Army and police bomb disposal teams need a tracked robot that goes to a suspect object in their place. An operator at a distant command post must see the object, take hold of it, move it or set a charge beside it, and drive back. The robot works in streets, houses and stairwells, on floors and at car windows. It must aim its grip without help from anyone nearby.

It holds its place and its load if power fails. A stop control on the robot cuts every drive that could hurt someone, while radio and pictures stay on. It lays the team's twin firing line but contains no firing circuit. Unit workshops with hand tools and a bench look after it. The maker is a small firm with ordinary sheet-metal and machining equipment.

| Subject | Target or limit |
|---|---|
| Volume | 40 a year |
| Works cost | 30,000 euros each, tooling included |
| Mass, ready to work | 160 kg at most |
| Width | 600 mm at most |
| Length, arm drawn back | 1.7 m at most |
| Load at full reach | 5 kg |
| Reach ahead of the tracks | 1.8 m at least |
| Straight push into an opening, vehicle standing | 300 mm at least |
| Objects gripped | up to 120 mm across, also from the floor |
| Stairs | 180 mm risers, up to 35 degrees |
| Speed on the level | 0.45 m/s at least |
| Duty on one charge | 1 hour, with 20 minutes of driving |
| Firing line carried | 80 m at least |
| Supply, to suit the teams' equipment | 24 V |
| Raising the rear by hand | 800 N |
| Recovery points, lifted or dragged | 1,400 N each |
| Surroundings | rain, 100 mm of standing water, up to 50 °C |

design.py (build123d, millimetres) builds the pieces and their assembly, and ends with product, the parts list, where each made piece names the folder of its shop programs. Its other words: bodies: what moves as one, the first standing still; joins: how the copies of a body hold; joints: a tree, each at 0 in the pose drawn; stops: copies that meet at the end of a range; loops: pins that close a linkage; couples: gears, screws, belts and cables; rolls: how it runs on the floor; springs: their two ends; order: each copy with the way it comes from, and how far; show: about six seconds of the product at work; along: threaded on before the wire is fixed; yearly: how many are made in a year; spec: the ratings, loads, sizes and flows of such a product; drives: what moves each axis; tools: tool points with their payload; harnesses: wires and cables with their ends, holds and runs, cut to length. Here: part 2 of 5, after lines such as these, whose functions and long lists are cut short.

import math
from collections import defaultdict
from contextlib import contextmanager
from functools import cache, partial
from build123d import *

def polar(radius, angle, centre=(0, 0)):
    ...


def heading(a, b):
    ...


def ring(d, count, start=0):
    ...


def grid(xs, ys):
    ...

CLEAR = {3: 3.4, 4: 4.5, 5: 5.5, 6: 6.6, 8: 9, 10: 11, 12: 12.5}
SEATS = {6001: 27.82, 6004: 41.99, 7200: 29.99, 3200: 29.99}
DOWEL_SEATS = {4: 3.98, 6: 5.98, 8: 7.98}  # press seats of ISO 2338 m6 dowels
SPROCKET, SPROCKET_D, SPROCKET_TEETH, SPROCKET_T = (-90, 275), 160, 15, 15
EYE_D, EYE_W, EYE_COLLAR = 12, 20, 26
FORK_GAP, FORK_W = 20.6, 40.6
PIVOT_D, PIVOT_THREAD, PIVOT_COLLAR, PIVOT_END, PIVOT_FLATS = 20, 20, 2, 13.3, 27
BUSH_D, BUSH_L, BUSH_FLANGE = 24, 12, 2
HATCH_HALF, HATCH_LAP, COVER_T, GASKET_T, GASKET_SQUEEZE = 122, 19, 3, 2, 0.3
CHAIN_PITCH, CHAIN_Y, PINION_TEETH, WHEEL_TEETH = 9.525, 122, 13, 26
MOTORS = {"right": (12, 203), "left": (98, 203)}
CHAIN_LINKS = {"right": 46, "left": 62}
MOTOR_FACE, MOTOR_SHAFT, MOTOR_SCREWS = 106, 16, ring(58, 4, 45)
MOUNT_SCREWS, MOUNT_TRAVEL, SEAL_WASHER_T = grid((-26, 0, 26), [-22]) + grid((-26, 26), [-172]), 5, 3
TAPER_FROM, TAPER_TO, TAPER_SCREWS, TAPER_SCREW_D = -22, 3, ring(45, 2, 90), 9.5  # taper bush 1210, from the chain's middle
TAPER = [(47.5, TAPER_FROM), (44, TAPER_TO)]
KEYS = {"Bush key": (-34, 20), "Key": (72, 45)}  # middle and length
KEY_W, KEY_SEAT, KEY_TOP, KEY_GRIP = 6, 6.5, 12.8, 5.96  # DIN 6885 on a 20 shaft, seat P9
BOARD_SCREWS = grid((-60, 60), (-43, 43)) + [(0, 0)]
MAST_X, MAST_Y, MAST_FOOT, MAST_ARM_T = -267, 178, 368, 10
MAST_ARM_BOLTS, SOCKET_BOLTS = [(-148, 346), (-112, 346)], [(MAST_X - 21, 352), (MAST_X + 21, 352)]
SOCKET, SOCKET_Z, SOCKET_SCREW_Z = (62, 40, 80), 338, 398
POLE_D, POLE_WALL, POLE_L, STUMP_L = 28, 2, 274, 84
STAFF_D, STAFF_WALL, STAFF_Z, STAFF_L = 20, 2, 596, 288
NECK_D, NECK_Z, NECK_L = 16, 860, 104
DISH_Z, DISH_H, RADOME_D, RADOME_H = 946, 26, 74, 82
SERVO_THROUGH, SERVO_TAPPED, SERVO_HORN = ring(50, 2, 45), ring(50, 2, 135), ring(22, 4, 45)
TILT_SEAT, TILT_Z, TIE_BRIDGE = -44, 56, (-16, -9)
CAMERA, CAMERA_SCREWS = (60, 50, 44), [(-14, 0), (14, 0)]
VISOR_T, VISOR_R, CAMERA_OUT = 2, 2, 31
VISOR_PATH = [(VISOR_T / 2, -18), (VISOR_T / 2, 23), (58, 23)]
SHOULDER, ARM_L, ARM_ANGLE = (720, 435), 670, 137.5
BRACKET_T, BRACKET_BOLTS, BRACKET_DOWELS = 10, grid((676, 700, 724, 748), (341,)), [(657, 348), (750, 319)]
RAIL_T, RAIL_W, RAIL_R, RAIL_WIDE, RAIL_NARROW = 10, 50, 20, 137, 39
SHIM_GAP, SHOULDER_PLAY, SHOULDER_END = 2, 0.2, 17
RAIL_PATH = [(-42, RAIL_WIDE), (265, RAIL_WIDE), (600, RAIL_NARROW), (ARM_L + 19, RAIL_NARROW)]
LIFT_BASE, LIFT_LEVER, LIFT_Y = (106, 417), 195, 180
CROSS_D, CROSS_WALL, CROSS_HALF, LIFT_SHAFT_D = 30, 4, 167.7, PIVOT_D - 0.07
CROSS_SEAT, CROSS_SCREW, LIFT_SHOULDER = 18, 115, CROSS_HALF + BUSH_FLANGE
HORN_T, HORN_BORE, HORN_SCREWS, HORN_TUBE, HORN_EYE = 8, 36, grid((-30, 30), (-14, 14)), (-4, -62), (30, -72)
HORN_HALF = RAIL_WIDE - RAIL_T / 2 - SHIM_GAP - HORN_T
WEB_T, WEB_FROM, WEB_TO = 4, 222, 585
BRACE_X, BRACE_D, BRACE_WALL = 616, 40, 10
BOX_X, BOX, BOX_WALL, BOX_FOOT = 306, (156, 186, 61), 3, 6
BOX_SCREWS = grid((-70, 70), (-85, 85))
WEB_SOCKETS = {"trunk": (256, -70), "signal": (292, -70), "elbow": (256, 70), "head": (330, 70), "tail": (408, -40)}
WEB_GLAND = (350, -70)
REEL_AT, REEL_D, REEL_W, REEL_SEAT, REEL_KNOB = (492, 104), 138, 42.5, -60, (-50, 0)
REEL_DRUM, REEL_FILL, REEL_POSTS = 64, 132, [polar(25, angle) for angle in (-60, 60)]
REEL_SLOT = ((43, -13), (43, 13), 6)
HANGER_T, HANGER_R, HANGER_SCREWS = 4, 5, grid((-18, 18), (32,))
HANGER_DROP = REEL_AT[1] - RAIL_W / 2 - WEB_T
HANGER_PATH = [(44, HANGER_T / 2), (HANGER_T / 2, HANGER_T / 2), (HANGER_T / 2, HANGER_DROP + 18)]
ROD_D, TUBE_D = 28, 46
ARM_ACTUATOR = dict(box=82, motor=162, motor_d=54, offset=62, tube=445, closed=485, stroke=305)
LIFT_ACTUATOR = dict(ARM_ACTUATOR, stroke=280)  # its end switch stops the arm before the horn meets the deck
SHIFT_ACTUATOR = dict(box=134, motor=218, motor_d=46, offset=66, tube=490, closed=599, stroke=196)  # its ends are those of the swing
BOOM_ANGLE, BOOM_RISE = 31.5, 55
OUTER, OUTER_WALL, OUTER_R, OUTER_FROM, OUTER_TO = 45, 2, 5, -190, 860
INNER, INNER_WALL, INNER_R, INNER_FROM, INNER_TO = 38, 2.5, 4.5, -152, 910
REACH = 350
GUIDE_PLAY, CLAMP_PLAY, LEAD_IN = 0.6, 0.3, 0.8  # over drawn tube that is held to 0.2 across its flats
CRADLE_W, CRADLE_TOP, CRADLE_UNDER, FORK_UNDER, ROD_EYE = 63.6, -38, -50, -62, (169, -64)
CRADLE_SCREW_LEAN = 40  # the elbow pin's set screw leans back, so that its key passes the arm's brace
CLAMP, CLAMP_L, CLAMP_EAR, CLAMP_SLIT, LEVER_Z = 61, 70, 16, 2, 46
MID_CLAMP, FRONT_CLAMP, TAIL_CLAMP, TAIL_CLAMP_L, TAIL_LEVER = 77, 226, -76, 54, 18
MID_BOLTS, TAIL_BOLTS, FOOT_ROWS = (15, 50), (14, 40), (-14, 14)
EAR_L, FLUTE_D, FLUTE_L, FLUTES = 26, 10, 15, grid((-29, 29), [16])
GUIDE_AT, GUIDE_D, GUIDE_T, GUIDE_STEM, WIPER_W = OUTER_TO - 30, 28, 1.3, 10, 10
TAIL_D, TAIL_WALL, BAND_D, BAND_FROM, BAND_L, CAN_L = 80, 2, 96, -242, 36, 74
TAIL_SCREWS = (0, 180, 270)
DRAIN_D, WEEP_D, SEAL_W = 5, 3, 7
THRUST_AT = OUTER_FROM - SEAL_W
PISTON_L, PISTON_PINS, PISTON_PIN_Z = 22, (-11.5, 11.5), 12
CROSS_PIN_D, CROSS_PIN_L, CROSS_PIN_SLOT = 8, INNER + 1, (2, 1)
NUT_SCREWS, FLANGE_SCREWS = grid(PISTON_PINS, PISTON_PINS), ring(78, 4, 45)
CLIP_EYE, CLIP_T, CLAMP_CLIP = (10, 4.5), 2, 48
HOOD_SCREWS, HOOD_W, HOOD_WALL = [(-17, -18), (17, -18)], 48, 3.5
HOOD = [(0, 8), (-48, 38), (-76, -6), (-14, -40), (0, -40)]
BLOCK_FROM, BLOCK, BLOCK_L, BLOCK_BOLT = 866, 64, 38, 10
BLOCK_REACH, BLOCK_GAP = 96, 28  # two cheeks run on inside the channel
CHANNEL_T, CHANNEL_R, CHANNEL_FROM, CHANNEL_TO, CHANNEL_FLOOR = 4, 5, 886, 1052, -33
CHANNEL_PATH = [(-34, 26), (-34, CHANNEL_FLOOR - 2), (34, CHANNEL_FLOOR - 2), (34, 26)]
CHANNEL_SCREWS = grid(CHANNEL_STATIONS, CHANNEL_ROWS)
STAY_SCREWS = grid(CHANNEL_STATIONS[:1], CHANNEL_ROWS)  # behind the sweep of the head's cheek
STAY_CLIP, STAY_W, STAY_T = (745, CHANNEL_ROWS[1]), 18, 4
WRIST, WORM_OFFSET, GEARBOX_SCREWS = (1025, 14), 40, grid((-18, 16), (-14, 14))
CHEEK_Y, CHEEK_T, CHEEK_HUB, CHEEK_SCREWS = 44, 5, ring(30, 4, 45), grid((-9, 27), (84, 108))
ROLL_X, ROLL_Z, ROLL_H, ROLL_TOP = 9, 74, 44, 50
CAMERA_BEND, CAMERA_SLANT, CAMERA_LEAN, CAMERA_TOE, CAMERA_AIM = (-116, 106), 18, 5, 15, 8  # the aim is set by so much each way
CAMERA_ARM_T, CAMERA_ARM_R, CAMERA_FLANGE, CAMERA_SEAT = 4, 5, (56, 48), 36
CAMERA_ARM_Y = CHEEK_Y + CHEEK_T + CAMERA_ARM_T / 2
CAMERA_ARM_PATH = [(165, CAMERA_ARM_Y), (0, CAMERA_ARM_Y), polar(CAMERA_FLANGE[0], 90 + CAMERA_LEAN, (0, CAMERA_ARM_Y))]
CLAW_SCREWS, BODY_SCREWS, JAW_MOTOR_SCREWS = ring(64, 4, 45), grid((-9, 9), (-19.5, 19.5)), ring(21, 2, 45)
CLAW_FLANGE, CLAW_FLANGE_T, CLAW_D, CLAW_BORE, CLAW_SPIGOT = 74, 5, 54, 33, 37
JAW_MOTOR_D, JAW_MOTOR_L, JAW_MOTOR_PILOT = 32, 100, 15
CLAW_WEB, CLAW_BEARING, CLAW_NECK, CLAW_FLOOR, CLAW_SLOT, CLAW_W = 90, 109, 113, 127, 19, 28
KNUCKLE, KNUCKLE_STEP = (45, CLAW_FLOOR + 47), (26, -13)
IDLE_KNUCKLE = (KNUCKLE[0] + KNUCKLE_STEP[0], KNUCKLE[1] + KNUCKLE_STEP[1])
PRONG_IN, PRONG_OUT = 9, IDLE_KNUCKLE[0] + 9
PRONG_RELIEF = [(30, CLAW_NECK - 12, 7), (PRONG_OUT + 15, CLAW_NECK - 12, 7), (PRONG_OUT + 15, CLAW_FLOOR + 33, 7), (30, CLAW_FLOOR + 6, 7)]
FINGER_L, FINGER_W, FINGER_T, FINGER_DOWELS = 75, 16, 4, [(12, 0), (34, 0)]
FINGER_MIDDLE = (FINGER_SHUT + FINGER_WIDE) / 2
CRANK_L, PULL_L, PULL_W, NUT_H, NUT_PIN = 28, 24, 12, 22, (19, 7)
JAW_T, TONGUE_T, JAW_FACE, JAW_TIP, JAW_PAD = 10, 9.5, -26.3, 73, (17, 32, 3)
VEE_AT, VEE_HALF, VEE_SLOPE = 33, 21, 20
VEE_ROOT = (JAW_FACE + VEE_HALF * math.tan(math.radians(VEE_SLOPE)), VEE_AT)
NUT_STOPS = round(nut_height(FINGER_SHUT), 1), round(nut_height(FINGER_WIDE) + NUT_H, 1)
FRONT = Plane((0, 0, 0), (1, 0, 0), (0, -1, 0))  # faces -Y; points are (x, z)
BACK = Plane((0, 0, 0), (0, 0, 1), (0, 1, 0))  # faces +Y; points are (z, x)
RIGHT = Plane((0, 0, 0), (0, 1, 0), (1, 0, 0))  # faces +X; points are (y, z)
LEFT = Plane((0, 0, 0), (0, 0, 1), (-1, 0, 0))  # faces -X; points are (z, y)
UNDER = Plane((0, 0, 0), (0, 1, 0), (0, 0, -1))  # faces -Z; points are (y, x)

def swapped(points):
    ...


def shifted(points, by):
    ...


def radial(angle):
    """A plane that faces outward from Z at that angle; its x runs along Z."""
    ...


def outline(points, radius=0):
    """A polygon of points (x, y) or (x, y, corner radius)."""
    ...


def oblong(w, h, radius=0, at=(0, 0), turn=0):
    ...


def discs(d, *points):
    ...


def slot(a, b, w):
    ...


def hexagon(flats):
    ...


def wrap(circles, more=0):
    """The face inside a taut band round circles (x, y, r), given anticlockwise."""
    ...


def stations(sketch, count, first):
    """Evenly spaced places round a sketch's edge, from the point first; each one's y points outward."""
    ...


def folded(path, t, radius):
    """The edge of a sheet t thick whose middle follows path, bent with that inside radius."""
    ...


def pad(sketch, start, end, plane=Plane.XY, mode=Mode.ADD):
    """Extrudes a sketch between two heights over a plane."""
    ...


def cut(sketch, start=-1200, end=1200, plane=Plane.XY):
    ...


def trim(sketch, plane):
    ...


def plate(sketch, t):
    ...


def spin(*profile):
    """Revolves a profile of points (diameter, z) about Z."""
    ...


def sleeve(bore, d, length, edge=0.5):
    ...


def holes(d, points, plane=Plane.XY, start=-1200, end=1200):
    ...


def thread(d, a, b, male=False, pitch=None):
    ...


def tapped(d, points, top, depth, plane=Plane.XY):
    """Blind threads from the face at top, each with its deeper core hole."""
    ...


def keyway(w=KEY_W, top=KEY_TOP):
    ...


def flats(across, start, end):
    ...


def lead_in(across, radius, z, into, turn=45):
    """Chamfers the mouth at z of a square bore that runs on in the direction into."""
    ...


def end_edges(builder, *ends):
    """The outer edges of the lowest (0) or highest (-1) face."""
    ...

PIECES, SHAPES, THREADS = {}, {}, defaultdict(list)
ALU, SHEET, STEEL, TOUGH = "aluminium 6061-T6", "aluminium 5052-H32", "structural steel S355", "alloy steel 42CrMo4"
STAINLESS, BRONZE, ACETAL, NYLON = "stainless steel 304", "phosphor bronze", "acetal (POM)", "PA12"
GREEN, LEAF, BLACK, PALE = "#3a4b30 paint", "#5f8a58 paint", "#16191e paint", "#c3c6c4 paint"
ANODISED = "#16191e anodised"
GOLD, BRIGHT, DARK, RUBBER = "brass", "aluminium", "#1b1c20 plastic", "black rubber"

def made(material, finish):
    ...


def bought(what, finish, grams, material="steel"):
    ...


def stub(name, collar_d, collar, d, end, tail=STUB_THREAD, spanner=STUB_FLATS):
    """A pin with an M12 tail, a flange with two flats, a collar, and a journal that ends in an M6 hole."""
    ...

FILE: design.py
@made(ALU, ANODISED)
def make_mast_socket():
    with BuildPart() as socket:
        pad(oblong(*SOCKET[:2], 3), 0, SOCKET[2])
        holes(POLE_D + 0.3, [(0, 0)], start=MAST_FOOT - SOCKET_Z)
        holes(16, [(0, 0)])
        holes(CLEAR[8], shifted(SOCKET_BOLTS, (-MAST_X, -SOCKET_Z)), FRONT)
        holes(6, [(0, SOCKET_SCREW_Z - SOCKET_Z)], FRONT, 0)
    return socket.part


def round_tube(d, wall, start, end):
    with BuildPart() as tube:
        pad(discs(d) - discs(d - 2 * wall), start, end)
    return tube.part


@made(ALU, ANODISED)
def make_mast_pole():
    return round_tube(POLE_D, POLE_WALL, 0, POLE_L)


@made(ALU, ANODISED)
def make_aerial_pole():
    return round_tube(POLE_D, POLE_WALL, 0, STUMP_L)


@made(ALU, LEAF)
def make_mast_staff():
    return round_tube(STAFF_D, STAFF_WALL, 0, STAFF_L)


@made(ALU, BRIGHT)
def make_mast_collar():
    bore, spigot = STAFF_D + 0.2, POLE_D - 2 * POLE_WALL - 0.2
    with BuildPart() as collar:
        spin((bore, -30), (spigot - 1, -30), (spigot, -29.5), (spigot, 0), (46, 0), (46, 4), (30, 10), (bore, 10))
    return collar.part


@made(ALU, "white paint")
def make_mast_neck():
    with BuildPart() as neck:
        spin((10, 0), (NECK_D - 1.2, 0), (NECK_D - 0.2, 0.5), (NECK_D - 0.2, 24), (NECK_D + 2, 24), (NECK_D + 2, DISH_Z - NECK_Z),
             (NECK_D - 0.2, DISH_Z - NECK_Z), (NECK_D - 0.2, NECK_L - 0.5), (NECK_D - 1.2, NECK_L), (10, NECK_L))
    return neck.part


@made(ALU, LEAF)
def make_aerial_dish():
    with BuildPart() as dish:
        spin((NECK_D, 0), (21, 0), (22, 0.5), (22, 16), (76, 16), (82, 21), (82, DISH_H), (NECK_D, DISH_H))
        holes(CLEAR[4], ring(56, 3, 30))
    return dish.part


@made(NYLON, "#c3c6c4 plastic")
def make_pan_head():
    """A foot on the pan servo, and an upright case that holds the tilt servo."""
    with BuildPart() as head:
        pad(oblong(76, 92, 7, (0, 46)), 17, 48, FRONT)
        fillet(head.faces().sort_by(Axis.Y)[0].edges(), 3)
        pad(discs(40, (0, TILT_Z)), 48, 50, FRONT)
        pad(oblong(40, 42, 10, (0, -5)), 0, 5)
        cut(oblong(70, 84, 4, (0, 47)), 10, -TILT_SEAT, FRONT)
        holes(CLEAR[3], SERVO_HORN)
        cut(discs(12) + oblong(4, 20, at=(0, 10)), end=6)
        cut(Sketch([oblong(3, 2, at=point) for point in shifted(grid([0], (-3, 3)), TIE_BRIDGE)]), end=6)
        holes(CLEAR[3], [(x, TILT_Z - y) for x, y in SERVO_TAPPED], FRONT)
    return head.part


@made(SHEET, PALE)
def make_camera_visor():
    """x runs along the tilt axis, y up."""
    with BuildPart() as visor:
        plate(folded(VISOR_PATH, VISOR_T, VISOR_R), CAMERA[0] + 6)
        holes(CLEAR[3], SERVO_HORN, RIGHT)
        holes(CLEAR[4], [(CAMERA_OUT, x) for x, _ in CAMERA_SCREWS], FRONT)
    return visor.part


# Lower arm


@made(STEEL, BLACK)
def make_shoulder_bracket():
    with BuildPart() as bracket:
        plate(wrap([(657, 336, 8), (760, 314, 12), (764, 372, 8), (*SHOULDER, 24), (630, 372, 8)]), BRACKET_T)
        holes(CLEAR[8], BRACKET_BOLTS)
        holes(DOWEL_SEATS[8], BRACKET_DOWELS)
        holes(12, [SHOULDER])
    THREADS["Shoulder bracket"] = [thread(12, (*SHOULDER, BRACKET_T / 2), (*SHOULDER, -BRACKET_T / 2))]
    return bracket.part


@made(SHEET, BLACK)
def make_arm_rail():
    x0, x1, half = RAIL_PATH[0][0], RAIL_PATH[-1][0], RAIL_W / 2
    with BuildPart() as rail:
        plate(folded(RAIL_PATH, RAIL_T, RAIL_R), RAIL_W)
        trim(outline([(x0, -half, 6), (630, -half), (x1, -17, 18), (x1, 17, 18), (630, half), (x0, half, 6)]), FRONT)
        holes(BUSH_D, [(0, 0), (ARM_L, 0)], FRONT)
        holes(CROSS_D + 0.3, [(LIFT_LEVER, 0)], FRONT)
        holes(CLEAR[8], HORN_SCREWS, FRONT)
    return rail.part


@made(TOUGH, "zinc steel")
def make_shoulder_pin():
    return stub("Shoulder pin", 32, PIVOT_COLLAR, PIVOT_D - 0.07, SHOULDER_END, PIVOT_THREAD, PIVOT_FLATS)


@made(ALU, BLACK)
def make_cross_tube():
    """The lift shaft clears its raw bore, and lies in a bush at each end."""
    with BuildPart() as tube:
        plate(discs(CROSS_D) - discs(CROSS_D - 2 * CROSS_WALL), 2 * CROSS_HALF)
        for plane in (Plane.XY, UNDER):
            holes(BUSH_D, [(0, 0)], plane, CROSS_HALF - CROSS_SEAT)
        holes(6, [(-CROSS_SCREW, 0)], BACK, 0)
    return tube.part


@made(TOUGH, "zinc steel")
def make_lift_shaft():
    d, end = LIFT_SHAFT_D, LIFT_Y + EYE_W / 2 + 0.2
    half = [(0, end), (EYE_D - 1.2, end), (EYE_D - 0.06, end - 0.6), (EYE_D - 0.06, LIFT_SHOULDER), (d - 1, LIFT_SHOULDER),
            (d, LIFT_SHOULDER - 0.5)]
    with BuildPart() as shaft:
        spin(*half, *[(d, -z) for d, z in reversed(half)])
        for plane in (Plane.XY, UNDER):
            tapped(6, [(0, 0)], end, 10, plane)
    return shaft.part


@made(SHEET, BLACK)
def make_arm_web():
    half = [(WEB_FROM, RAIL_WIDE), (RAIL_PATH[1][0], RAIL_WIDE), (WEB_TO, RAIL_NARROW + 4)]
    with BuildPart() as web:
        pad(outline([(x, -y) for x, y in half] + half[::-1], 3), 0, WEB_T)
        holes(4, shifted(BOX_SCREWS, (BOX_X, 0)))
        holes(4.2, shifted(BOARD_SCREWS, (BOX_X, 0)))
        holes(12, [*WEB_SOCKETS.values(), WEB_GLAND])
        holes(CLEAR[6], shifted(HANGER_SCREWS, (REEL_AT[0], REEL_SEAT)))
        holes(50, [(440, 20), (540, 0)])
    return web.part


@made(ALU, BLACK)
def make_arm_brace():
    """A vented tube, fillet-welded all round between the rails behind the elbow, so that the fork holds the boom against twist."""
    with BuildPart() as brace:
        plate(discs(BRACE_D) - discs(BRACE_D - 2 * BRACE_WALL), 2 * RAIL_NARROW - RAIL_T)
        holes(WEEP_D, [(0, 0)], BACK, 0)
    return brace.part


@made(STEEL, GOLD)
def make_horn_plate():
    with BuildPart() as horn:
        plate(wrap([(-36, 18, 6), (-36, -24, 6), (*HORN_TUBE, 21), (68, -22, 6), (40, 18, 6)]), HORN_T)
        holes(HORN_BORE, [(0, 0)])
        holes(8, HORN_SCREWS)
        holes(8.5, [HORN_TUBE])
    return horn.part


@made(STAINLESS, "stainless steel")
def make_horn_shim():
    with BuildPart() as shim:
        plate(oblong(84, 48, 6), SHIM_GAP)
        holes(HORN_BORE, [(0, 0)])
        holes(CLEAR[8], HORN_SCREWS)
    return shim.part


@made(STEEL, BLACK)
def make_horn_tube():
    return round_tube(CROSS_D, 4, -HORN_HALF, HORN_HALF)


@made(STEEL, BLACK)
def make_horn_lug():
    with BuildPart() as lug:
        plate(wrap([(*HORN_TUBE, 13), (*HORN_EYE, 13)]), (FORK_W - FORK_GAP) / 2)
        holes(CROSS_D, [HORN_TUBE])
        holes(EYE_D + 0.2, [HORN_EYE])
    return lug.part


@made(NYLON, DARK)
def make_junction_cover():
    length, width, height = BOX
    with BuildPart() as cover:
        pad(oblong(length, width, 8), 0, height)
        fillet(cover.faces().sort_by(Axis.Z)[-1].edges(), 3)
        cut(oblong(length - 2 * BOX_WALL, width - 2 * BOX_WALL, 5), 0, height - BOX_WALL)
        pad(discs(22, (26, 34)) + discs(9, (-12, 22), (-12, 46), (58, 22)) + oblong(12, 30, 2, (-44, 30)), width / 2, width / 2 + 2, FRONT)
        pad(discs(14, *BOX_SCREWS), 0, height - BOX_WALL)
        holes(CLEAR[4], BOX_SCREWS)
        holes(9, BOX_SCREWS, start=BOX_FOOT)
    return cover.part


@made("rubber EPDM", RUBBER)
def make_junction_gasket():
    length, width, _ = BOX
    with BuildPart() as gasket:
        pad(oblong(length, width, 8) - oblong(length - 16, width - 16, 18), 0, GASKET_T)
        holes(5, BOX_SCREWS)
    return gasket.part


@made("mild steel S235", BLACK)
def make_reel_hanger():
    with BuildPart() as hanger:
        plate(folded(HANGER_PATH, HANGER_T, HANGER_R), 56)
        trim(outline([(-5, -28), (30, -28), (HANGER_DROP + 18, -16, 12), (HANGER_DROP + 18, 16, 12), (30, 28), (-5, 28)]), RIGHT)
        holes(CLEAR[6], swapped(HANGER_SCREWS), FRONT)
        holes(CLEAR[12], [(HANGER_DROP, 0)], RIGHT)
    return hanger.part


@made(ACETAL, DARK)
def make_cable_reel():
    end = REEL_W
    with BuildPart() as reel:
        spin((12.2, 0), (REEL_D - 2, 0), (REEL_D, 1), (REEL_D, 5), (REEL_DRUM, 5), (REEL_DRUM, end - 5), (REEL_D, end - 5),
             (REEL_D, end - 1), (REEL_D - 2, end), (12.2, end))
        holes(8, ring(46, 3))
        cut(slot(*REEL_SLOT), end - 6)
        tapped(4, REEL_POSTS, end, 10)
        holes(6, [REEL_KNOB], start=end - 6)
    return reel.part


# Boom


@made(TOUGH, "zinc steel")
def make_elbow_pin():
    end = RAIL_NARROW + RAIL_T / 2 - 0.7
    with BuildPart() as pin:
        spin((0, -end), (PIVOT_D - 2, -end), (PIVOT_D - 0.07, 1 - end), (PIVOT_D - 0.07, end - 1), (PIVOT_D - 2, end), (0, end))
        for plane in (Plane.XY, UNDER):
            tapped(6, [(0, 0)], end, 10, plane)
    return pin.part


CRADLE_FRONT = grid([MID_CLAMP + x for x in MID_BOLTS], FOOT_ROWS)
CRADLE_REAR = grid([TAIL_CLAMP + x for x in TAIL_BOLTS], FOOT_ROWS)
CRADLE_SCREW = Plane((0, -BOOM_RISE, 0), (0, 0, 1), (*polar(1, -90 - CRADLE_SCREW_LEAN), 0))


@made(ALU, ANODISED)
def make_boom_cradle():
    rear, front, keel = TAIL_CLAMP + 2, MID_CLAMP + 66, -BOOM_RISE - 20
    with BuildPart() as cradle:
        plate(outline([(rear, CRADLE_TOP), (rear, CRADLE_UNDER, 3), (-21, CRADLE_UNDER, 8.5), (-17, keel, 12), (17, keel, 12),
                       (30, CRADLE_UNDER - 6, 12), (70, CRADLE_UNDER, 12), (front, CRADLE_UNDER), (front, CRADLE_TOP)]), CRADLE_W)
        chamfer(end_edges(cradle, 0, -1), LEAD_IN)
        holes(PIVOT_D, [(0, -BOOM_RISE)])
        holes(CLEAR[6], CRADLE_FRONT + CRADLE_REAR, FRONT)
        holes(6, [(0, 0)], CRADLE_SCREW, 0)
    return cradle.part


@made("aluminium 7075-T6", GOLD)
def make_rod_fork():
    x, z = ROD_EYE
    with BuildPart() as fork:
        plate(outline([(MID_CLAMP + 6, CRADLE_UNDER), (MID_CLAMP + 6, FORK_UNDER, 3), (x - 18, FORK_UNDER, 6.5), (x - 10, z - 14, 10),
                       (x + 14, z - 14, 13), (x + 14, CRADLE_UNDER, 13)]), FORK_W)
        cut(oblong(60, FORK_GAP, 6.5, (x + 4, 0)), plane=FRONT)
        holes(EYE_D, [ROD_EYE])
        holes(CLEAR[6], CRADLE_FRONT, FRONT)
    return fork.part


def square(across, radius):
    """A square that stands on its corner."""
    return oblong(across, across, radius, turn=45)


def clamp_outline(body, foot, ears=True):
    """A collar with two ears on top at the lever and, if it stands on the cradle, a foot."""
    with BuildSketch() as collar:
        add(body)
        if ears:
            add(oblong(2 * CLAMP_EAR, 40, 4, (0, LEVER_Z - 10)))
        if foot:
            add(oblong(44, 40, at=(0, -25)))
            add(oblong(100, 20, at=(0, CRADLE_TOP - 10)), mode=Mode.SUBTRACT)
        fillet([v for v in collar.vertices() if round(abs(v.X), 3) in (CLAMP_EAR, 22) and CRADLE_TOP + 1 < v.Y < 40], 6.5)
    return collar.sketch


def split_clamp(lever, bolts=(), ends=(0, CLAMP_L)):
    """Opens a collar for the outer tube: bore, slit, the lever's screw and the threads in its foot."""
    cut(square(OUTER + CLAMP_PLAY, OUTER_R))
    for z, into in zip(ends, (1, -1)):
        lead_in(OUTER + CLAMP_PLAY, OUTER_R, z, into)
    cut(oblong(CLAMP_SLIT, 60, at=(0, 40)))
    holes(8, [(LEVER_Z, lever)], RIGHT, 0)
    holes(CLEAR[8], [(LEVER_Z, lever)], RIGHT, end=0)
    if bolts:
        tapped(6, grid(FOOT_ROWS, bolts), -CRADLE_TOP, 12.5, FRONT)


def ears_and_flutes(foot):
    pad(clamp_outline(square(CLAMP, 9), foot), (CLAMP_L - EAR_L) / 2, (CLAMP_L + EAR_L) / 2)
    holes(FLUTE_D, FLUTES, end=FLUTE_L)
    holes(FLUTE_D, FLUTES, start=CLAMP_L - FLUTE_L)


@made(ALU, BRIGHT)
def make_middle_clamp():
    with BuildPart() as clamp:
        pad(clamp_outline(square(CLAMP, 9), True, ears=False), 0, CLAMP_L)
        ears_and_flutes(True)
        split_clamp(CLAMP_L / 2, MID_BOLTS)
    return clamp.part


@made(ALU, BRIGHT)
def make_front_clamp():
    with BuildPart() as clamp:
        pad(square(CLAMP, 9), 0, CLAMP_L)
        ears_and_flutes(False)
        split_clamp(CLAMP_L / 2)
        holes(4, [(CLAMP_CLIP, 0)], radial(-45), 0)
    return clamp.part


@made(ALU, ANODISED)
def make_tail_clamp():
    spigot = TAIL_D - 2 * TAIL_WALL - 0.4
    with BuildPart() as clamp:
        pad(clamp_outline(discs(TAIL_D - 2), True, ears=False), 0, TAIL_CLAMP_L)
        pad(clamp_outline(discs(TAIL_D - 2), True), 0, TAIL_LEVER + EAR_L / 2)
        pad(discs(spigot), -14, 0)
        split_clamp(TAIL_LEVER, TAIL_BOLTS, (-14, TAIL_CLAMP_L))
        for angle in TAIL_SCREWS:
            holes(4, [(-7, 0)], radial(angle), 0)
    return clamp.part


@made(ALU, ANODISED)
def make_outer_tube():
    with BuildPart() as tube:
        pad(oblong(OUTER, OUTER, OUTER_R), OUTER_FROM, OUTER_TO)
        cut(oblong(OUTER - 2 * OUTER_WALL, OUTER - 2 * OUTER_WALL, OUTER_R - OUTER_WALL))
        holes(DRAIN_D, [(OUTER_FROM + 4, 0)], radial(225), 0)
        for angle in (0, 90):
            holes(GUIDE_STEM, [(GUIDE_AT, 0)], radial(angle))
    return tube.part


@made(ALU, ANODISED)
def make_inner_tube():
    with BuildPart() as tube:
        pad(oblong(INNER, INNER, INNER_R), INNER_FROM, INNER_TO)
        cut(oblong(INNER - 2 * INNER_WALL, INNER - 2 * INNER_WALL, INNER_R - INNER_WALL))
        holes(CROSS_PIN_D, grid(PISTON_PINS, [INNER_FROM + PISTON_PIN_Z]), RIGHT)
        holes(6.2, [(0, BLOCK_FROM + BLOCK_BOLT)], RIGHT)
    return tube.part


@made(ACETAL, DARK)
def make_front_guide():
    """A wear pad in each wall of the outer tube; its stem is pressed in from inside, and the inner tube keeps it there."""
    stem = GUIDE_STEM + 0.1
    with BuildPart() as guide:
        spin((0, -OUTER_WALL), (stem, -OUTER_WALL), (stem, 0), (GUIDE_D, 0), (GUIDE_D, GUIDE_T - 0.5), (GUIDE_D - 3, GUIDE_T), (0, GUIDE_T))
    return guide.part


@made(ACETAL, "white plastic")
def make_rear_guide():
    """Slides in the outer tube, plugs the inner one and carries the lead screw's nut."""
    slide, plug = OUTER - 2 * OUTER_WALL - GUIDE_PLAY, INNER - 2 * INNER_WALL - CLAMP_PLAY
    with BuildPart() as guide:
        pad(oblong(slide, slide, 3.5), -PISTON_L, 0)
        pad(oblong(plug, plug, 3), 0, PISTON_L)
        chamfer(end_edges(guide, 0, -1), LEAD_IN)
        holes(13, [(0, 0)])
        holes(20.2, [(0, 0)], end=-1)
        holes(CROSS_PIN_D, grid(PISTON_PINS, [PISTON_PIN_Z]), RIGHT)
        holes(CLEAR[4], NUT_SCREWS)
    return guide.part


@made(TOUGH, "zinc steel")
def make_cross_pin():
    """Bears on both whole walls of the inner tube. Two of the lead nut's screws run into it and keep it there; the slot lines it up."""
    d, end, (slot_w, slot_depth) = CROSS_PIN_D - 0.04, CROSS_PIN_L / 2, CROSS_PIN_SLOT
    with BuildPart() as pin:
        spin((0, -end), (d - 0.8, -end), (d, 0.4 - end), (d, end - 0.4), (d - 0.8, end), (0, end))
        holes(4, grid([0], PISTON_PINS), RIGHT)
        cut(oblong(slot_w, 2 * d), end - slot_depth)
    THREADS["Cross pin"] = [thread(4, (-d / 2, 0, z), (d / 2, 0, z)) for z in PISTON_PINS]
    return pin.part


@made(BRONZE, "bronze")
def make_screw_steady():
    """Carries the lead screw's free end in the inner tube, and ends the stroke."""
    with BuildPart() as steady:
        sleeve(6.2, INNER - 2 * INNER_WALL - 1, 10)
    return steady.part


@made("stainless steel 303", "stainless steel")
def make_screw_spacer():
    """Faced to suit the housing's shoulder, so that the bearings run without end play."""
    with BuildPart() as spacer:
        sleeve(10.2, 15, 6, 0.3)
    return spacer.part


TAIL_FROM = BAND_FROM + BAND_L


@made(ALU, ANODISED)
def make_tail_tube():
    with BuildPart() as tube:
        pad(discs(TAIL_D) - discs(TAIL_D - 2 * TAIL_WALL), TAIL_FROM, TAIL_CLAMP)
        for angle in TAIL_SCREWS:
            holes(CLEAR[4], [(TAIL_FROM + 7, 0), (TAIL_CLAMP - 7, 0)], radial(angle), 0)
        holes(DRAIN_D, [(OUTER_FROM + DRAIN_D / 2, 0)], radial(270), 0)
    return tube.part


@made(ALU, BRIGHT)
def make_thrust_housing():
    """Seats for two 7200 B bearings, back to back, and a 16 x 30 x 7 lip seal; its rim is the bright band of the tail."""
    spigot, top, face, seat = TAIL_D - 2 * TAIL_WALL - 0.4, OUTER_FROM - BAND_FROM, THRUST_AT - BAND_FROM, SEATS[7200]
    with BuildPart() as housing:
        spin((61, -12), (86.8, -12), (87.8, -11.5), (87.8, 0), (BAND_D, 0), (BAND_D, BAND_L - 5), (BAND_D - 10, BAND_L), (spigot, BAND_L),
             (spigot, top - 0.5), (spigot - 1, top), (31, top), (seat, top - 0.5), (seat, face - 9), (25, face - 9), (25, face - 15),
             (seat, face - 15), (seat, face - 23.5), (31, face - 24), (60, face - 24), (60, -11.5))
        tapped(4, FLANGE_SCREWS, 12, 10, UNDER)
        for angle in TAIL_SCREWS:
            tapped(4, [(BAND_L + 7, 0)], spigot / 2, 9, radial(angle))
            tapped(4, [(-6, 0)], 87.8 / 2, 9, radial(angle))
    return housing.part


@made(ALU, ANODISED)
def make_motor_can():
    with BuildPart() as can:
        spin((0, -CAN_L), (90, -CAN_L), (94, 2 - CAN_L), (94, 0), (89, 0), (88, -0.5), (88, 4 - CAN_L), (0, 4 - CAN_L))
        holes(20, [(0, 0)])
        holes(CLEAR[4], HOOD_SCREWS)
        holes(WEEP_D, [(6 - CAN_L, 0)], radial(270), 0)
        for angle in TAIL_SCREWS:
            holes(CLEAR[4], [(-6, 0)], radial(angle), 0)
    return can.part


HOOD_GLAND = Plane(((HOOD[1][0] + HOOD[2][0]) / 2, (HOOD[1][1] + HOOD[2][1]) / 2, 0), (0, 0, 1), (*polar(1, heading(HOOD[1], HOOD[2]) - 90), 0))


@made(NYLON, "#4a4d52 plastic")
def make_terminal_hood():
    room = offset(outline(HOOD), -HOOD_WALL)
    with BuildPart() as hood:
        plate(outline([HOOD[0], *[(*p, 5) for p in HOOD[1:-1]], HOOD[-1]]), HOOD_W)
        cut(room - oblong(28, 100), HOOD_WALL - HOOD_W / 2, HOOD_W / 2 - HOOD_WALL)
        cut(oblong(40, 36, at=(0, -13)), -11, 11)
        holes(CLEAR[12], [(0, 0)], HOOD_GLAND, -10, 1)
        holes(5, swapped(HOOD_SCREWS), RIGHT, -11, 1)
    return hood.part


# Wrist and head


@made(ALU, BRIGHT)
def make_wrist_block():
    """A collar on the inner tube, and two cheeks that clear the tube's end and carry the channel at two stations."""
    half, corner, gap = BLOCK / 2, BLOCK / 2 - 9, BLOCK_GAP / 2
    cheek = outline([(half, -corner), (half, corner), (gap, corner), (gap, 15), (gap + 15, 0, 6.5), (gap, -15), (gap, -corner)])
    with BuildPart() as block:
        pad(outline([(half, -corner), (half, corner), (corner, half), (-corner, half), (-half, corner), (-half, -corner),
                     (-corner, -half), (corner, -half)]), 0, BLOCK_L)
        for turn in (0, 180):
            pad(Rot(0, 0, turn) * cheek, BLOCK_L, BLOCK_REACH)
        cut(square(INNER + CLAMP_PLAY, INNER_R))
        lead_in(INNER + CLAMP_PLAY, INNER_R, 0, 1)
        holes(6.2, [(BLOCK_BOLT, 0)], radial(45), 0)
        holes(6, [(BLOCK_BOLT, 0)], radial(45), end=0)
        screws = shifted(CHANNEL_SCREWS, (-BLOCK_FROM, 0))
        tapped(6, screws, half, 11, LEFT)
        tapped(6, swapped(screws), half, 11, RIGHT)
    return block.part


@made(SHEET, BLACK)
def make_wrist_channel():
    with BuildPart() as channel:
        pad(folded(CHANNEL_PATH, CHANNEL_T, CHANNEL_R), CHANNEL_FROM, CHANNEL_TO)
        cut(outline([(972, 30), (1002, -10, 8), (1060, -10), (1060, 30)]), plane=LEFT)
        holes(CLEAR[6], CHANNEL_SCREWS, LEFT)
        holes(CLEAR[6], shifted(GEARBOX_SCREWS, (WRIST[0], 0)), BACK)
    return channel.part


@made(STEEL, BLACK)
def make_lead_stay():
    """Reaches back from the wrist beside the outer tube, and carries the clip of the coiled lead."""
    with BuildPart() as stay:
        plate(slot(STAY_CLIP, STAY_SCREWS[-1], STAY_W) + slot(*STAY_SCREWS, STAY_W), STAY_T)
        holes(CLEAR[6], STAY_SCREWS)
        holes(4, [STAY_CLIP])
    return stay.part


@made(SHEET, BLACK)
def make_head_cheek():
    with BuildPart() as cheek:
        plate(outline([(-24, -31, 12), (108, -23, 3), (39, 70, 20), (39, 118, 4), (-21, 118, 4)]), CHEEK_T)
        holes(CLEAR[5], CHEEK_HUB + CHEEK_SCREWS)
    return cheek.part


CAMERA_MOUNT = Pos(0, CAMERA_ARM_Y) * Rot(0, 0, CAMERA_LEAN) * Pos(0, CAMERA_SEAT) * Rot(CAMERA_TOE, 0, 0) * Location(LEFT)


def from_the_bend(points):
    """Points of the head's side view, across and along the camera arm's bend."""
    return [polar(math.dist(CAMERA_BEND, point), heading(CAMERA_BEND, point) + CAMERA_SLANT) for point in points]


@made(SHEET, BLACK)
def make_camera_arm():
    """z runs along the bend. The camera swivels on its front screw, and the rear one clamps it in a slot."""
    half, (rear, front) = CAMERA_FLANGE[1] / 2, CAMERA_SCREWS
    leg = from_the_bend([(-80, 76), (-66, 92), (-30, 92), (-18, 75), (37, 75), (37, 117), (-66, 117)])
    swing = [polar(math.dist(rear, front), 180 + s * CAMERA_AIM, front) for s in (-1, 1)]
    with BuildPart() as arm:
        plate(folded(CAMERA_ARM_PATH, CAMERA_ARM_T, CAMERA_ARM_R), 140)
        trim(outline([(-12, -half), (22, -half, 4), *[(*point, 4) for point in leg], (22, half, 4), (-12, half)]), FRONT)
        holes(CLEAR[5], from_the_bend(CHEEK_SCREWS), FRONT)
        cut(discs(CLEAR[4], front) + slot(*swing, CLEAR[4] + 0.3), -CAMERA_ARM_T, CAMERA_ARM_T, Plane(CAMERA_MOUNT))
    return arm.part

# Claw: z = 0 lies on the roll drive's flange


@made(ALU, ANODISED)
def make_claw_housing():
    """Centres the motor by its pilot, and the claw body by the outer ring of the screw's bearing."""
    pilot = JAW_MOTOR_PILOT + 0.03
    with BuildPart() as housing:
        spin((CLAW_SPIGOT + 1, 0), (CLAW_FLANGE - 1, 0), (CLAW_FLANGE, 0.5), (CLAW_FLANGE, CLAW_FLANGE_T), (CLAW_D, CLAW_FLANGE_T),
             (CLAW_D, CLAW_NECK - 0.5), (CLAW_D - 1, CLAW_NECK), (31, CLAW_NECK), (30.02, CLAW_NECK - 0.5), (30.02, CLAW_BEARING),
             (27, CLAW_BEARING), (27, CLAW_WEB + 4), (pilot, CLAW_WEB + 4), (pilot, CLAW_WEB), (CLAW_BORE, CLAW_WEB), (CLAW_BORE, 3),
             (CLAW_SPIGOT, 3), (CLAW_SPIGOT, 0.5))
        holes(CLEAR[5], CLAW_SCREWS)
        holes(CLEAR[3], JAW_MOTOR_SCREWS)
        tapped(5, BODY_SCREWS, CLAW_NECK, 13)
    return housing.part


@made(ALU, ANODISED)
def make_claw_body():
    """Four prongs: the fingers swing between them one way, and the nut is guided between them the other."""
    with BuildPart() as body:
        pad(wrap([(-PRONG_OUT, 0, CLAW_W / 2), (0, 0, CLAW_D / 2), (PRONG_OUT, 0, CLAW_W / 2), (0, 0, CLAW_D / 2)]), CLAW_NECK, CLAW_FLOOR)
        for x, y in grid((-1, 1), (-1, 1)):
            pad(oblong(PRONG_OUT - PRONG_IN, (CLAW_W - CLAW_SLOT) / 2, 1, (x * (PRONG_IN + PRONG_OUT) / 2, y * (CLAW_W + CLAW_SLOT) / 4)),
                CLAW_FLOOR, KNUCKLE[1] + 9)
        for side in (-1, 1):
            cut(outline([(side * x, z, r) for x, z, r in PRONG_RELIEF]), plane=FRONT)
        holes(25, [(0, 0)], end=CLAW_BEARING + 15)
        holes(16, [(0, 0)], end=CLAW_FLOOR)
        holes(CLEAR[5], BODY_SCREWS)
        holes(SEATS[3200], [(0, 0)], end=CLAW_BEARING + 14)
        holes(DOWEL_SEATS[6], [(side * x, z) for x, z in (KNUCKLE, IDLE_KNUCKLE) for side in (-1, 1)], FRONT)
    return body.part


@made("stainless steel 303", "stainless steel")
def make_claw_screw():
    """Pulls the nut down to grip, and locks itself. Its collar and the washer on its tip end the stroke."""
    (shut, wide), tail, seat = NUT_STOPS, CLAW_WEB + 2, CLAW_BEARING + 14
    with BuildPart() as screw:
        spin((0, tail), (6.5, tail), (7.5, tail + 0.5), (7.5, tail + 10), (10, tail + 11.2), (10, seat), (15, seat), (15, shut), (9.6, shut),
             (9.6, shut + 3), (12, shut + 3), (12, wide - 1), (10, wide), (0, wide))
        flats(5, tail, tail + 9.5)
        tapped(5, [(0, 0)], wide, 10)
    THREADS["Claw screw"] = [thread(12, (0, 0, shut + 3), (0, 0, wide), male=True)]
    return screw.part


@made(BRONZE, "bronze")
def make_claw_nut():
    """A cross: two wings slide between the prongs, two lugs carry the pull links."""
    wing, lug = PRONG_IN - 0.1, TONGUE_T / 2
    quarter = [(sum(NUT_PIN), lug, 1), (wing, lug, 3.2), (wing, CLAW_W / 2, 1)]
    half = quarter + [(-x, y, r) for x, y, r in reversed(quarter)]
    with BuildPart() as nut:
        pad(outline(half + [(-x, -y, r) for x, y, r in half]), 0, 2 * NUT_PIN[1])
        pad(oblong(2 * wing, CLAW_W, 1), 0, NUT_H)
        holes(12, [(0, 0)])
        holes(6.05, grid((-NUT_PIN[0], NUT_PIN[0]), NUT_PIN[1:]), FRONT)
    THREADS["Claw nut"] = [thread(12, (0, 0, NUT_H), (0, 0, 0))]
    return nut.part


@made(STAINLESS, "blackened steel")
def make_pull_link():
    with BuildPart() as link:
        plate(slot((0, 0), (PULL_L, 0), PULL_W), FINGER_T)
        holes(DOWEL_SEATS[6], [(0, 0), (PULL_L, 0)])
    return link.part


@made(BRONZE, "bronze")
def make_finger_crank():
    """Dowelled between two drive fingers, which lie along its x."""
    eye = polar(CRANK_L, 90 + FINGER_MIDDLE)
    with BuildPart() as crank:
        plate(wrap([(0, 0, FINGER_W / 2), (*FINGER_DOWELS[1], FINGER_W / 2), (*eye, 6.5)]), JAW_T)
        holes(6.05, [(0, 0), eye])
        holes(DOWEL_SEATS[4], FINGER_DOWELS)
    return crank.part


@made(STAINLESS, "blackened steel")
def make_drive_finger():
    with BuildPart() as finger:
        plate(slot((0, 0), (FINGER_L, 0), FINGER_W), FINGER_T)
        holes(6.5, [(0, 0)])
        holes(DOWEL_SEATS[6], [(FINGER_L, 0)])
        holes(DOWEL_SEATS[4], FINGER_DOWELS)
    return finger.part


@made(STAINLESS, "blackened steel")
def make_idle_finger():
    with BuildPart() as finger:
        plate(slot((0, 0), (FINGER_L, 0), FINGER_W), FINGER_T)
        holes(6.05, [(0, 0)])
        holes(DOWEL_SEATS[6], [(FINGER_L, 0)])
    return finger.part


@made(ALU, ANODISED)
def make_jaw():
    """A wide head with a V for pipes and a flat tip for small things, on a tongue between the fingers."""
    heel = VEE_AT - VEE_HALF
    head = [(JAW_FACE + 8, JAW_TIP, 3), (JAW_FACE, JAW_TIP), (JAW_FACE, VEE_AT + VEE_HALF), (*VEE_ROOT, 6.5), (JAW_FACE, heel)]
    with BuildPart() as jaw:
        plate(outline([*head, (6, heel)]), JAW_PAD[1])
        plate(outline([*head, (-8, -7, 8), (28, -25, 8), (40, -12, 8), (6, heel, 6.5)]), TONGUE_T)
        holes(6.05, [(0, 0), KNUCKLE_STEP])
    return jaw.part


@made("rubber NBR", RUBBER)
def make_jaw_pad():
    with BuildPart() as grip:
        pad(oblong(*JAW_PAD[:2], 1), 0, JAW_PAD[2])
    return grip.part


# ---------------------------------------------------------------- Bought units

ARM_UNIT = "linear actuator 24 V 2.5 A 2500 N, stroke set to 280, self-locking screw, end switches, potentiometer"
ELBOW_UNIT = "linear actuator 24 V 2.5 A 2500 N, stroke 305, self-locking screw, end switches, potentiometer, eye turned 90 degrees"
SHIFT_UNIT = "long linear actuator 24 V 2.5 A 1500 N, stroke set to 196, self-locking screw, end switches, potentiometer"
DRIVE_UNIT = ("DC gear motor 24 V 350 W, with 24:1 planetary gears, 16 mm output on taper rollers for 3 kN radial, "
              "spring-applied brake and Hall encoder")
REACH_UNIT = "flat DC gear motor 24 V 50 W, with 20:1 gears, wrap-spring brake, hollow output and position sensor"
SCREW_UNIT = "stainless lead screw Tr12x6 P3 with machined ends and flanged bronze nut"
TILT_UNIT = "DC gear motor 24 V 25 W, with 1000:1 worm gears, two output flanges and potentiometer"
ROLL_UNIT = "DC gear motor 24 V 15 W, with 500:1 worm gears, output flange, slip ring and 360 degree magnetic angle sensor"
JAW_UNIT = "DC gear motor 24 V 20 W, 32 x 100, with 86:1 planetary gears for 4.5 Nm and position sensor"
SERVO_UNIT = "sealed hollow-shaft bus servo 12 V 1 Nm with a 6-way capsule slip ring"
HEAD_LEAD = "retractile lead 13x0.14 with a screened video pair, heat-set, with moulded M12 plug, hanger and boot"
TAIL_LEAD = "thin retractile lead 5x0.34, heat-set, with moulded M12 plug and boot"
PISTON = 100  # where the rod's inner end stands when the actuator is closed


def actuator_case(box, motor, motor_d, offset, tube, closed, stroke, turn=0):
    """x runs from the rear eye along the rod, z along the pins; the motor lies toward y, turned about the rod."""
    with BuildPart() as case:
        plate(slot((0, 0), (20, 0), 24), EYE_W)
        pad(oblong(offset + 28, 56, 10, polar((offset - 28) / 2, turn), turn), 20, box, RIGHT)
        seam = oblong(200, 200) - oblong(offset + 26, 54, 9, polar((offset - 28) / 2, turn), turn)
        cut(seam, 32, 33, RIGHT)
        heads = Plane((0, 0, 0), (1, 0, 0), (0, *polar(1, turn + 90)))
        pad(discs(8, *grid([box / 2], (-12, 12))), -30, 30, heads)
        pad(discs(motor_d, polar(offset, turn)), 18, motor - 8, RIGHT)
        pad(discs(motor_d + 3, polar(offset, turn)), motor - 8, motor, RIGHT)
        pad(discs(TUBE_D), box, tube, RIGHT)
        pad(discs(TUBE_D + 3), tube - 40, tube - 3, RIGHT)
        pad(discs(8, (tube - 10, 0)), 0, TUBE_D / 2 + 5, FRONT)
        holes(ROD_D + 0.2, [(0, 0)], RIGHT, PISTON, tube)
        holes(ROD_D + 8.2, [(0, 0)], RIGHT, PISTON, PISTON + stroke + 20)
        holes(EYE_D, [(0, 0)])
    return case.part


def actuator_rod(closed, **_):
    """The eye is at the origin; the nut at the other end runs in the tube."""
    with BuildPart() as rod:
        plate(slot((-26, 0), (0, 0), 24), EYE_W)
        pad(discs(ROD_D), PISTON - closed, -24, RIGHT)
        pad(discs(ROD_D + 8), PISTON - closed, PISTON - closed + 20, RIGHT)
        holes(EYE_D, [(0, 0)])
    return rod.part


@bought(ARM_UNIT, BLACK, 3100)
def make_arm_actuator():
    return actuator_case(**LIFT_ACTUATOR)


@bought(ARM_UNIT, "chrome", 800)
def make_arm_rod():
    return actuator_rod(**LIFT_ACTUATOR)


@bought(ELBOW_UNIT, BLACK, 3100)
def make_elbow_actuator():
    return actuator_case(**ARM_ACTUATOR, turn=-90)


@bought(ELBOW_UNIT, "chrome", 800)
def make_elbow_rod():
    return actuator_rod(**ARM_ACTUATOR)


@bought(SHIFT_UNIT, BLACK, 3200)
def make_shift_actuator():
    return actuator_case(**SHIFT_ACTUATOR)


@bought(SHIFT_UNIT, "chrome", 850)
def make_shift_rod():
    return actuator_rod(**SHIFT_ACTUATOR)


@bought(DRIVE_UNIT, "#30343a paint", 4200)
def make_drive_motor():
    with BuildPart() as motor:
        spin((0, -186), (66, -186), (70, -184), (70, -160), (80, -160), (80, -62), (72, -62), (72, 0), (40, 0), (40, 3), (MOTOR_SHAFT + 0.1, 3),
             (MOTOR_SHAFT + 0.1, -20), (0, -20))
        THREADS["Drive motor"] = tapped(6, MOTOR_SCREWS, 0, 14)
    return motor.part


@bought(DRIVE_UNIT, "steel", 60)
def make_drive_motor_shaft():
    with BuildPart() as shaft:
        pad(discs(MOTOR_SHAFT), -19.9, 33)
        pad(oblong(5, 5, at=(MOTOR_SHAFT / 2 - 0.5, 0)), 10, 32)
    return shaft.part


def pitch_radius(teeth):
    return CHAIN_PITCH / 2 / math.sin(math.pi / teeth)


def chain_teeth(teeth):
    r = pitch_radius(teeth)
    plate(discs(2 * r + 5), 5.3)
    cut(Sketch([Rot(0, 0, k * 360 / teeth) * wrap([(r, 0, 3.4), (r + 5, 0, 4.9)]) for k in range(teeth)]))


@bought("sprocket 06B-1, 13 teeth, bore 16 with keyway", "steel", 90)
def make_chain_pinion():
    with BuildPart() as pinion:
        chain_teeth(PINION_TEETH)
        pad(discs(29), 0, 17)
        holes(MOTOR_SHAFT, [(0, 0)])
        keyway(5, 10.3)
        holes(5, [(0, 11)], RIGHT, 0)
    THREADS["Chain pinion"] = [thread(5, (14.5, 0, 11), (10.3, 0, 11))]
    return pinion.part


TAPER_UNIT = "sprocket 06B-1, 26 teeth, with taper clamping bush 1210, bore 20 with keyway"


@bought(TAPER_UNIT, "steel", 350)
def make_chain_wheel():
    with BuildPart() as wheel:
        chain_teeth(WHEEL_TEETH)
        holes(56, [(0, 0)])
        spin(*TAPER, (63, TAPER_TO), (63, TAPER_FROM))
        holes(TAPER_SCREW_D, TAPER_SCREWS, end=TAPER_FROM + 16)
    return wheel.part


@bought(TAPER_UNIT, "blackened steel", 250)
def make_taper_bush():
    """Its two grub screws draw it into the sprocket and shut it on the shaft, so that friction carries the torque."""
    with BuildPart() as bush:
        spin((20, TAPER_FROM), *TAPER, (20, TAPER_TO))
        keyway()
        cut(oblong(30, 1.5, at=(-15, 0)))
        pad(discs(TAPER_SCREW_D, *TAPER_SCREWS), TAPER_FROM, TAPER_FROM + 16)
        cut(Sketch([Pos(*point) * hexagon(5) for point in TAPER_SCREWS]), end=TAPER_FROM + 5)
    return bush.part


def chain(name):
    wheels = [(*SPROCKET, pitch_radius(WHEEL_TEETH)), (*MOTORS[name], pitch_radius(PINION_TEETH))]
    rollers = stations(wrap(wheels), CHAIN_LINKS[name], polar(wheels[0][2], 180, SPROCKET))
    with BuildPart() as loop:
        for start in (-5, 3):
            pad(wrap(wheels, 4.1) - wrap(wheels, -4.1), start, start + 2)
        plate(discs(6.35, *rollers), 6)
    return loop.part


@bought("roller chain 06B-1, 46 links", "steel", 180)
def make_right_chain():
    return chain("right")


@bought("roller chain 06B-1, 62 links", "steel", 240)
def make_left_chain():
    return chain("left")


def parallel_key(name):
    half = (KEYS[name][1] - KEY_W) / 2
    with BuildPart() as key:
        pad(slot((-half, 0), (half, 0), KEY_W), 0, KEY_W)
    return key.part


@bought("parallel key DIN 6885 A 6x6x45", "steel", 12)
def make_key():
    return parallel_key("Key")


@bought("parallel key DIN 6885 A 6x6x20", "steel", 5)
def make_bush_key():
    return parallel_key("Bush key")


@bought("shaft seal DIN 3760 25x42x7 NBR", RUBBER, 12, "rubber NBR")
def make_lip_seal():
    with BuildPart() as seal:
        spin((25, 1), (28, 1), (29, 5), (38, 5), (38, 0), (42, 0), (42, 7), (27, 7), (25, 3))
    return seal.part


@bought("shaft seal DIN 3760 16x30x7 NBR", RUBBER, 6, "rubber NBR")
def make_screw_seal():
    with BuildPart() as seal:
        spin((16, 3), (19, 1), (20, 5), (27, 5), (27, 0), (30, 0), (30, SEAL_W), (18, SEAL_W), (16, 5))
    return seal.part


@bought("ribbed plug for square tube 38 x 2.5", DARK, 9, "LDPE")
def make_tube_plug():
    bore = INNER - 2 * INNER_WALL
    with BuildPart() as bung:
        pad(oblong(INNER, INNER, INNER_R), 0, 3)
        pad(oblong(bore, bore, INNER_R - INNER_WALL) - oblong(bore - 4, bore - 4, 1), -12, 0)
    return bung.part


@bought("self-adhesive felt wiper strip 10 x 2", "grey felt", 1, "felt")
def make_tube_wiper():
    """Lines the outer tube's mouth, squeezed by the inner tube."""
    bore = OUTER - 2 * OUTER_WALL
    with BuildPart() as wiper:
        pad(oblong(bore, bore, OUTER_R - OUTER_WALL) - oblong(INNER, INNER, INNER_R), -WIPER_W, 0)
    return wiper.part


@bought("stainless band clip 80 x 6", "stainless steel", 8, STAINLESS)
def make_tail_band():
    return round_tube(TAIL_D + 1.2, 0.6, 0, 6)


@bought("bonded sealing washer M8, 8.4 x 24 x 3", "stainless steel", 7, STAINLESS)
def make_seal_washer():
    return round_tube(24, 7.8, 0, SEAL_WASHER_T)


@bought("shim washers DIN 988 20x28, stacked to suit from 1, 0.5, 0.3 and 0.1", "stainless steel", 4, STAINLESS)
def make_shoulder_shim():
    return round_tube(28, 3.95, 0, SHIM_GAP - SHOULDER_PLAY)


@bought("large washer ISO 7093 M5", "stainless steel", 1.5, STAINLESS)
def make_stop_washer():
    return round_tube(15, 4.85, 0, 1.2)


@bought("crank knob 14 x 26 with M6 stud", "#c9c2a0 plastic", 8, "PA6")
def make_reel_knob():
    with BuildPart() as knob:
        spin((0, -5), (6, -5), (6, 0), (14, 0), (14, 3), (10, 6), (14, 26, 3), (0, 26))
    THREADS["Reel knob"] = [thread(6, (0, 0, 0), (0, 0, -5), male=True)]
    return knob.part


@bought("large washer ISO 7093 M10", GOLD, 12)
def make_clamp_washer():
    return round_tube(30, 9.75, 0, 2.5)


@bought(REACH_UNIT, "steel", 750)
def make_reach_motor():
    with BuildPart() as motor:
        spin((0, -50), (68, -50), (68, -4), (86, -4), (86, 0), (59.8, 0), (59.8, 2), (16.1, 2), (16.1, -10), (0, -10))
        holes(CLEAR[4], FLANGE_SCREWS)
    return motor.part


def drive_hub(d, start, end, depth):
    """A hollow output that takes a 7.5 shaft with two flats."""
    with BuildPart() as hub:
        pad(discs(d), start, end)
        cut(discs(7.6) & oblong(10, 5.1), end - depth, end)
    return hub.part


@bought(REACH_UNIT, "steel", 40)
def make_reach_motor_hub():
    return drive_hub(16, -9.9, 28 - SEAL_W, 14)


@bought(SCREW_UNIT, "steel", 330)
def make_lead_screw():
    """z = 0 is the collar's face on the front bearing; the thread is drawn plain."""
    end = INNER_FROM + PISTON_L + REACH - THRUST_AT
    with BuildPart() as screw:
        spin((0, -48), (7.5, -48), (7.5, -33), (10, -32), (10, 0), (14.4, 0), (16, 2.2), (16, SEAL_W + 4), (12, SEAL_W + 4),
             (12, end), (0, end))
        flats(5, -48, -34)
        THREADS["Lead screw"] = tapped(6, [(0, 0)], end, 12) + [thread(10, (0, 0, -23), (0, 0, -32), male=True)]
    return screw.part


@bought(SCREW_UNIT, "bronze", 90, "bronze")
def make_lead_nut():
    with BuildPart() as nut:
        spin((12.1, -12), (17, -12), (17, -6), (39.5, -6), (39.5, 0), (20, 0), (20, 20), (12.1, 20))
        holes(CLEAR[4], NUT_SCREWS)
    return nut.part


GEARBOX_FOOT = WRIST[1] - CHANNEL_FLOOR


@bought(TILT_UNIT, "#8b8d92 paint", 800)
def make_tilt_gearbox():
    """x runs along the boom, z along the output."""
    with BuildPart() as gearbox:
        plate(outline([(-34, -GEARBOX_FOOT), (26, -GEARBOX_FOOT), (36, -10, 20), (30, 62, 14), (-34, 62, 3)]), 52)
        holes(25.1, [(0, 0)])
        THREADS["Tilt gearbox"] = tapped(6, GEARBOX_SCREWS, GEARBOX_FOOT, 11, FRONT)
    return gearbox.part


@bought(TILT_UNIT, "#cfc8b4 paint", 550)
def make_tilt_motor():
    with BuildPart() as motor:
        spin((0, 0), (54, 0), (54, 78, 3), (16, 78), (14, 82), (0, 82))
        cut(discs(60) - discs(53), 69, 70)
        pad(discs(6, *ring(36, 2, 90)), 78, 80)
    return motor.part


@bought(TILT_UNIT, "steel", 300)
def make_tilt_output():
    with BuildPart() as output:
        spin((0, -CHEEK_Y), (42, -CHEEK_Y), (42, -26.2), (25, -26.2), (25, 26.2), (42, 26.2), (42, CHEEK_Y), (0, CHEEK_Y))
        THREADS["Tilt output"] = tapped(5, CHEEK_HUB, CHEEK_Y, 10) + tapped(5, CHEEK_HUB, CHEEK_Y, 10, UNDER)
    return output.part


@bought(ROLL_UNIT, PALE, 900)
def make_roll_drive():
    """The block holds the worm wheel; the motor and its planetary gears stand out behind, on the worm's axis."""
    screws = shifted(CHEEK_SCREWS, (-ROLL_X, -ROLL_Z))
    with BuildPart() as drive:
        pad(oblong(66, 2 * CHEEK_Y, 5), 0, ROLL_H)
        pad(discs(32, (27, -26)), 28, 70, LEFT)
        pad(discs(28, (27, -26)), 70, 118, LEFT)
        holes(42.1, [(0, 0)], start=10)
        THREADS["Roll drive"] = tapped(5, screws, CHEEK_Y, 10, FRONT) + tapped(5, swapped(screws), CHEEK_Y, 10, BACK)
    return drive.part


@bought(ROLL_UNIT, "steel", 230)
def make_roll_output():
    spigot = CLAW_SPIGOT - 0.1
    with BuildPart() as output:
        spin((0, 10.1), (42, 10.1), (42, ROLL_H + 0.3), (CLAW_FLANGE, ROLL_H + 0.3), (CLAW_FLANGE, ROLL_TOP), (spigot, ROLL_TOP),
             (spigot, ROLL_TOP + 2), (CLAW_BORE, ROLL_TOP + 2), (CLAW_BORE, 13), (0, 13))
        holes(5, CLAW_SCREWS, start=ROLL_H)
    THREADS["Roll output"] = [thread(5, (*p, ROLL_TOP), (*p, ROLL_H + 0.3)) for p in CLAW_SCREWS]
    return output.part


@bought(JAW_UNIT, "steel", 330)
def make_jaw_motor():
    with BuildPart() as motor:
        spin((0, -JAW_MOTOR_L), (25, -JAW_MOTOR_L), (25, -43), (JAW_MOTOR_D, -43), (JAW_MOTOR_D, 0), (JAW_MOTOR_PILOT, 0),
             (JAW_MOTOR_PILOT, 3), (13.1, 3), (13.1, -6), (0, -6))
        THREADS["Jaw motor"] = tapped(3, JAW_MOTOR_SCREWS, 0, 7)
    return motor.part


@bought(JAW_UNIT, "steel", 12)
def make_jaw_motor_hub():
    return drive_hub(13, -5.9, 11, 10)
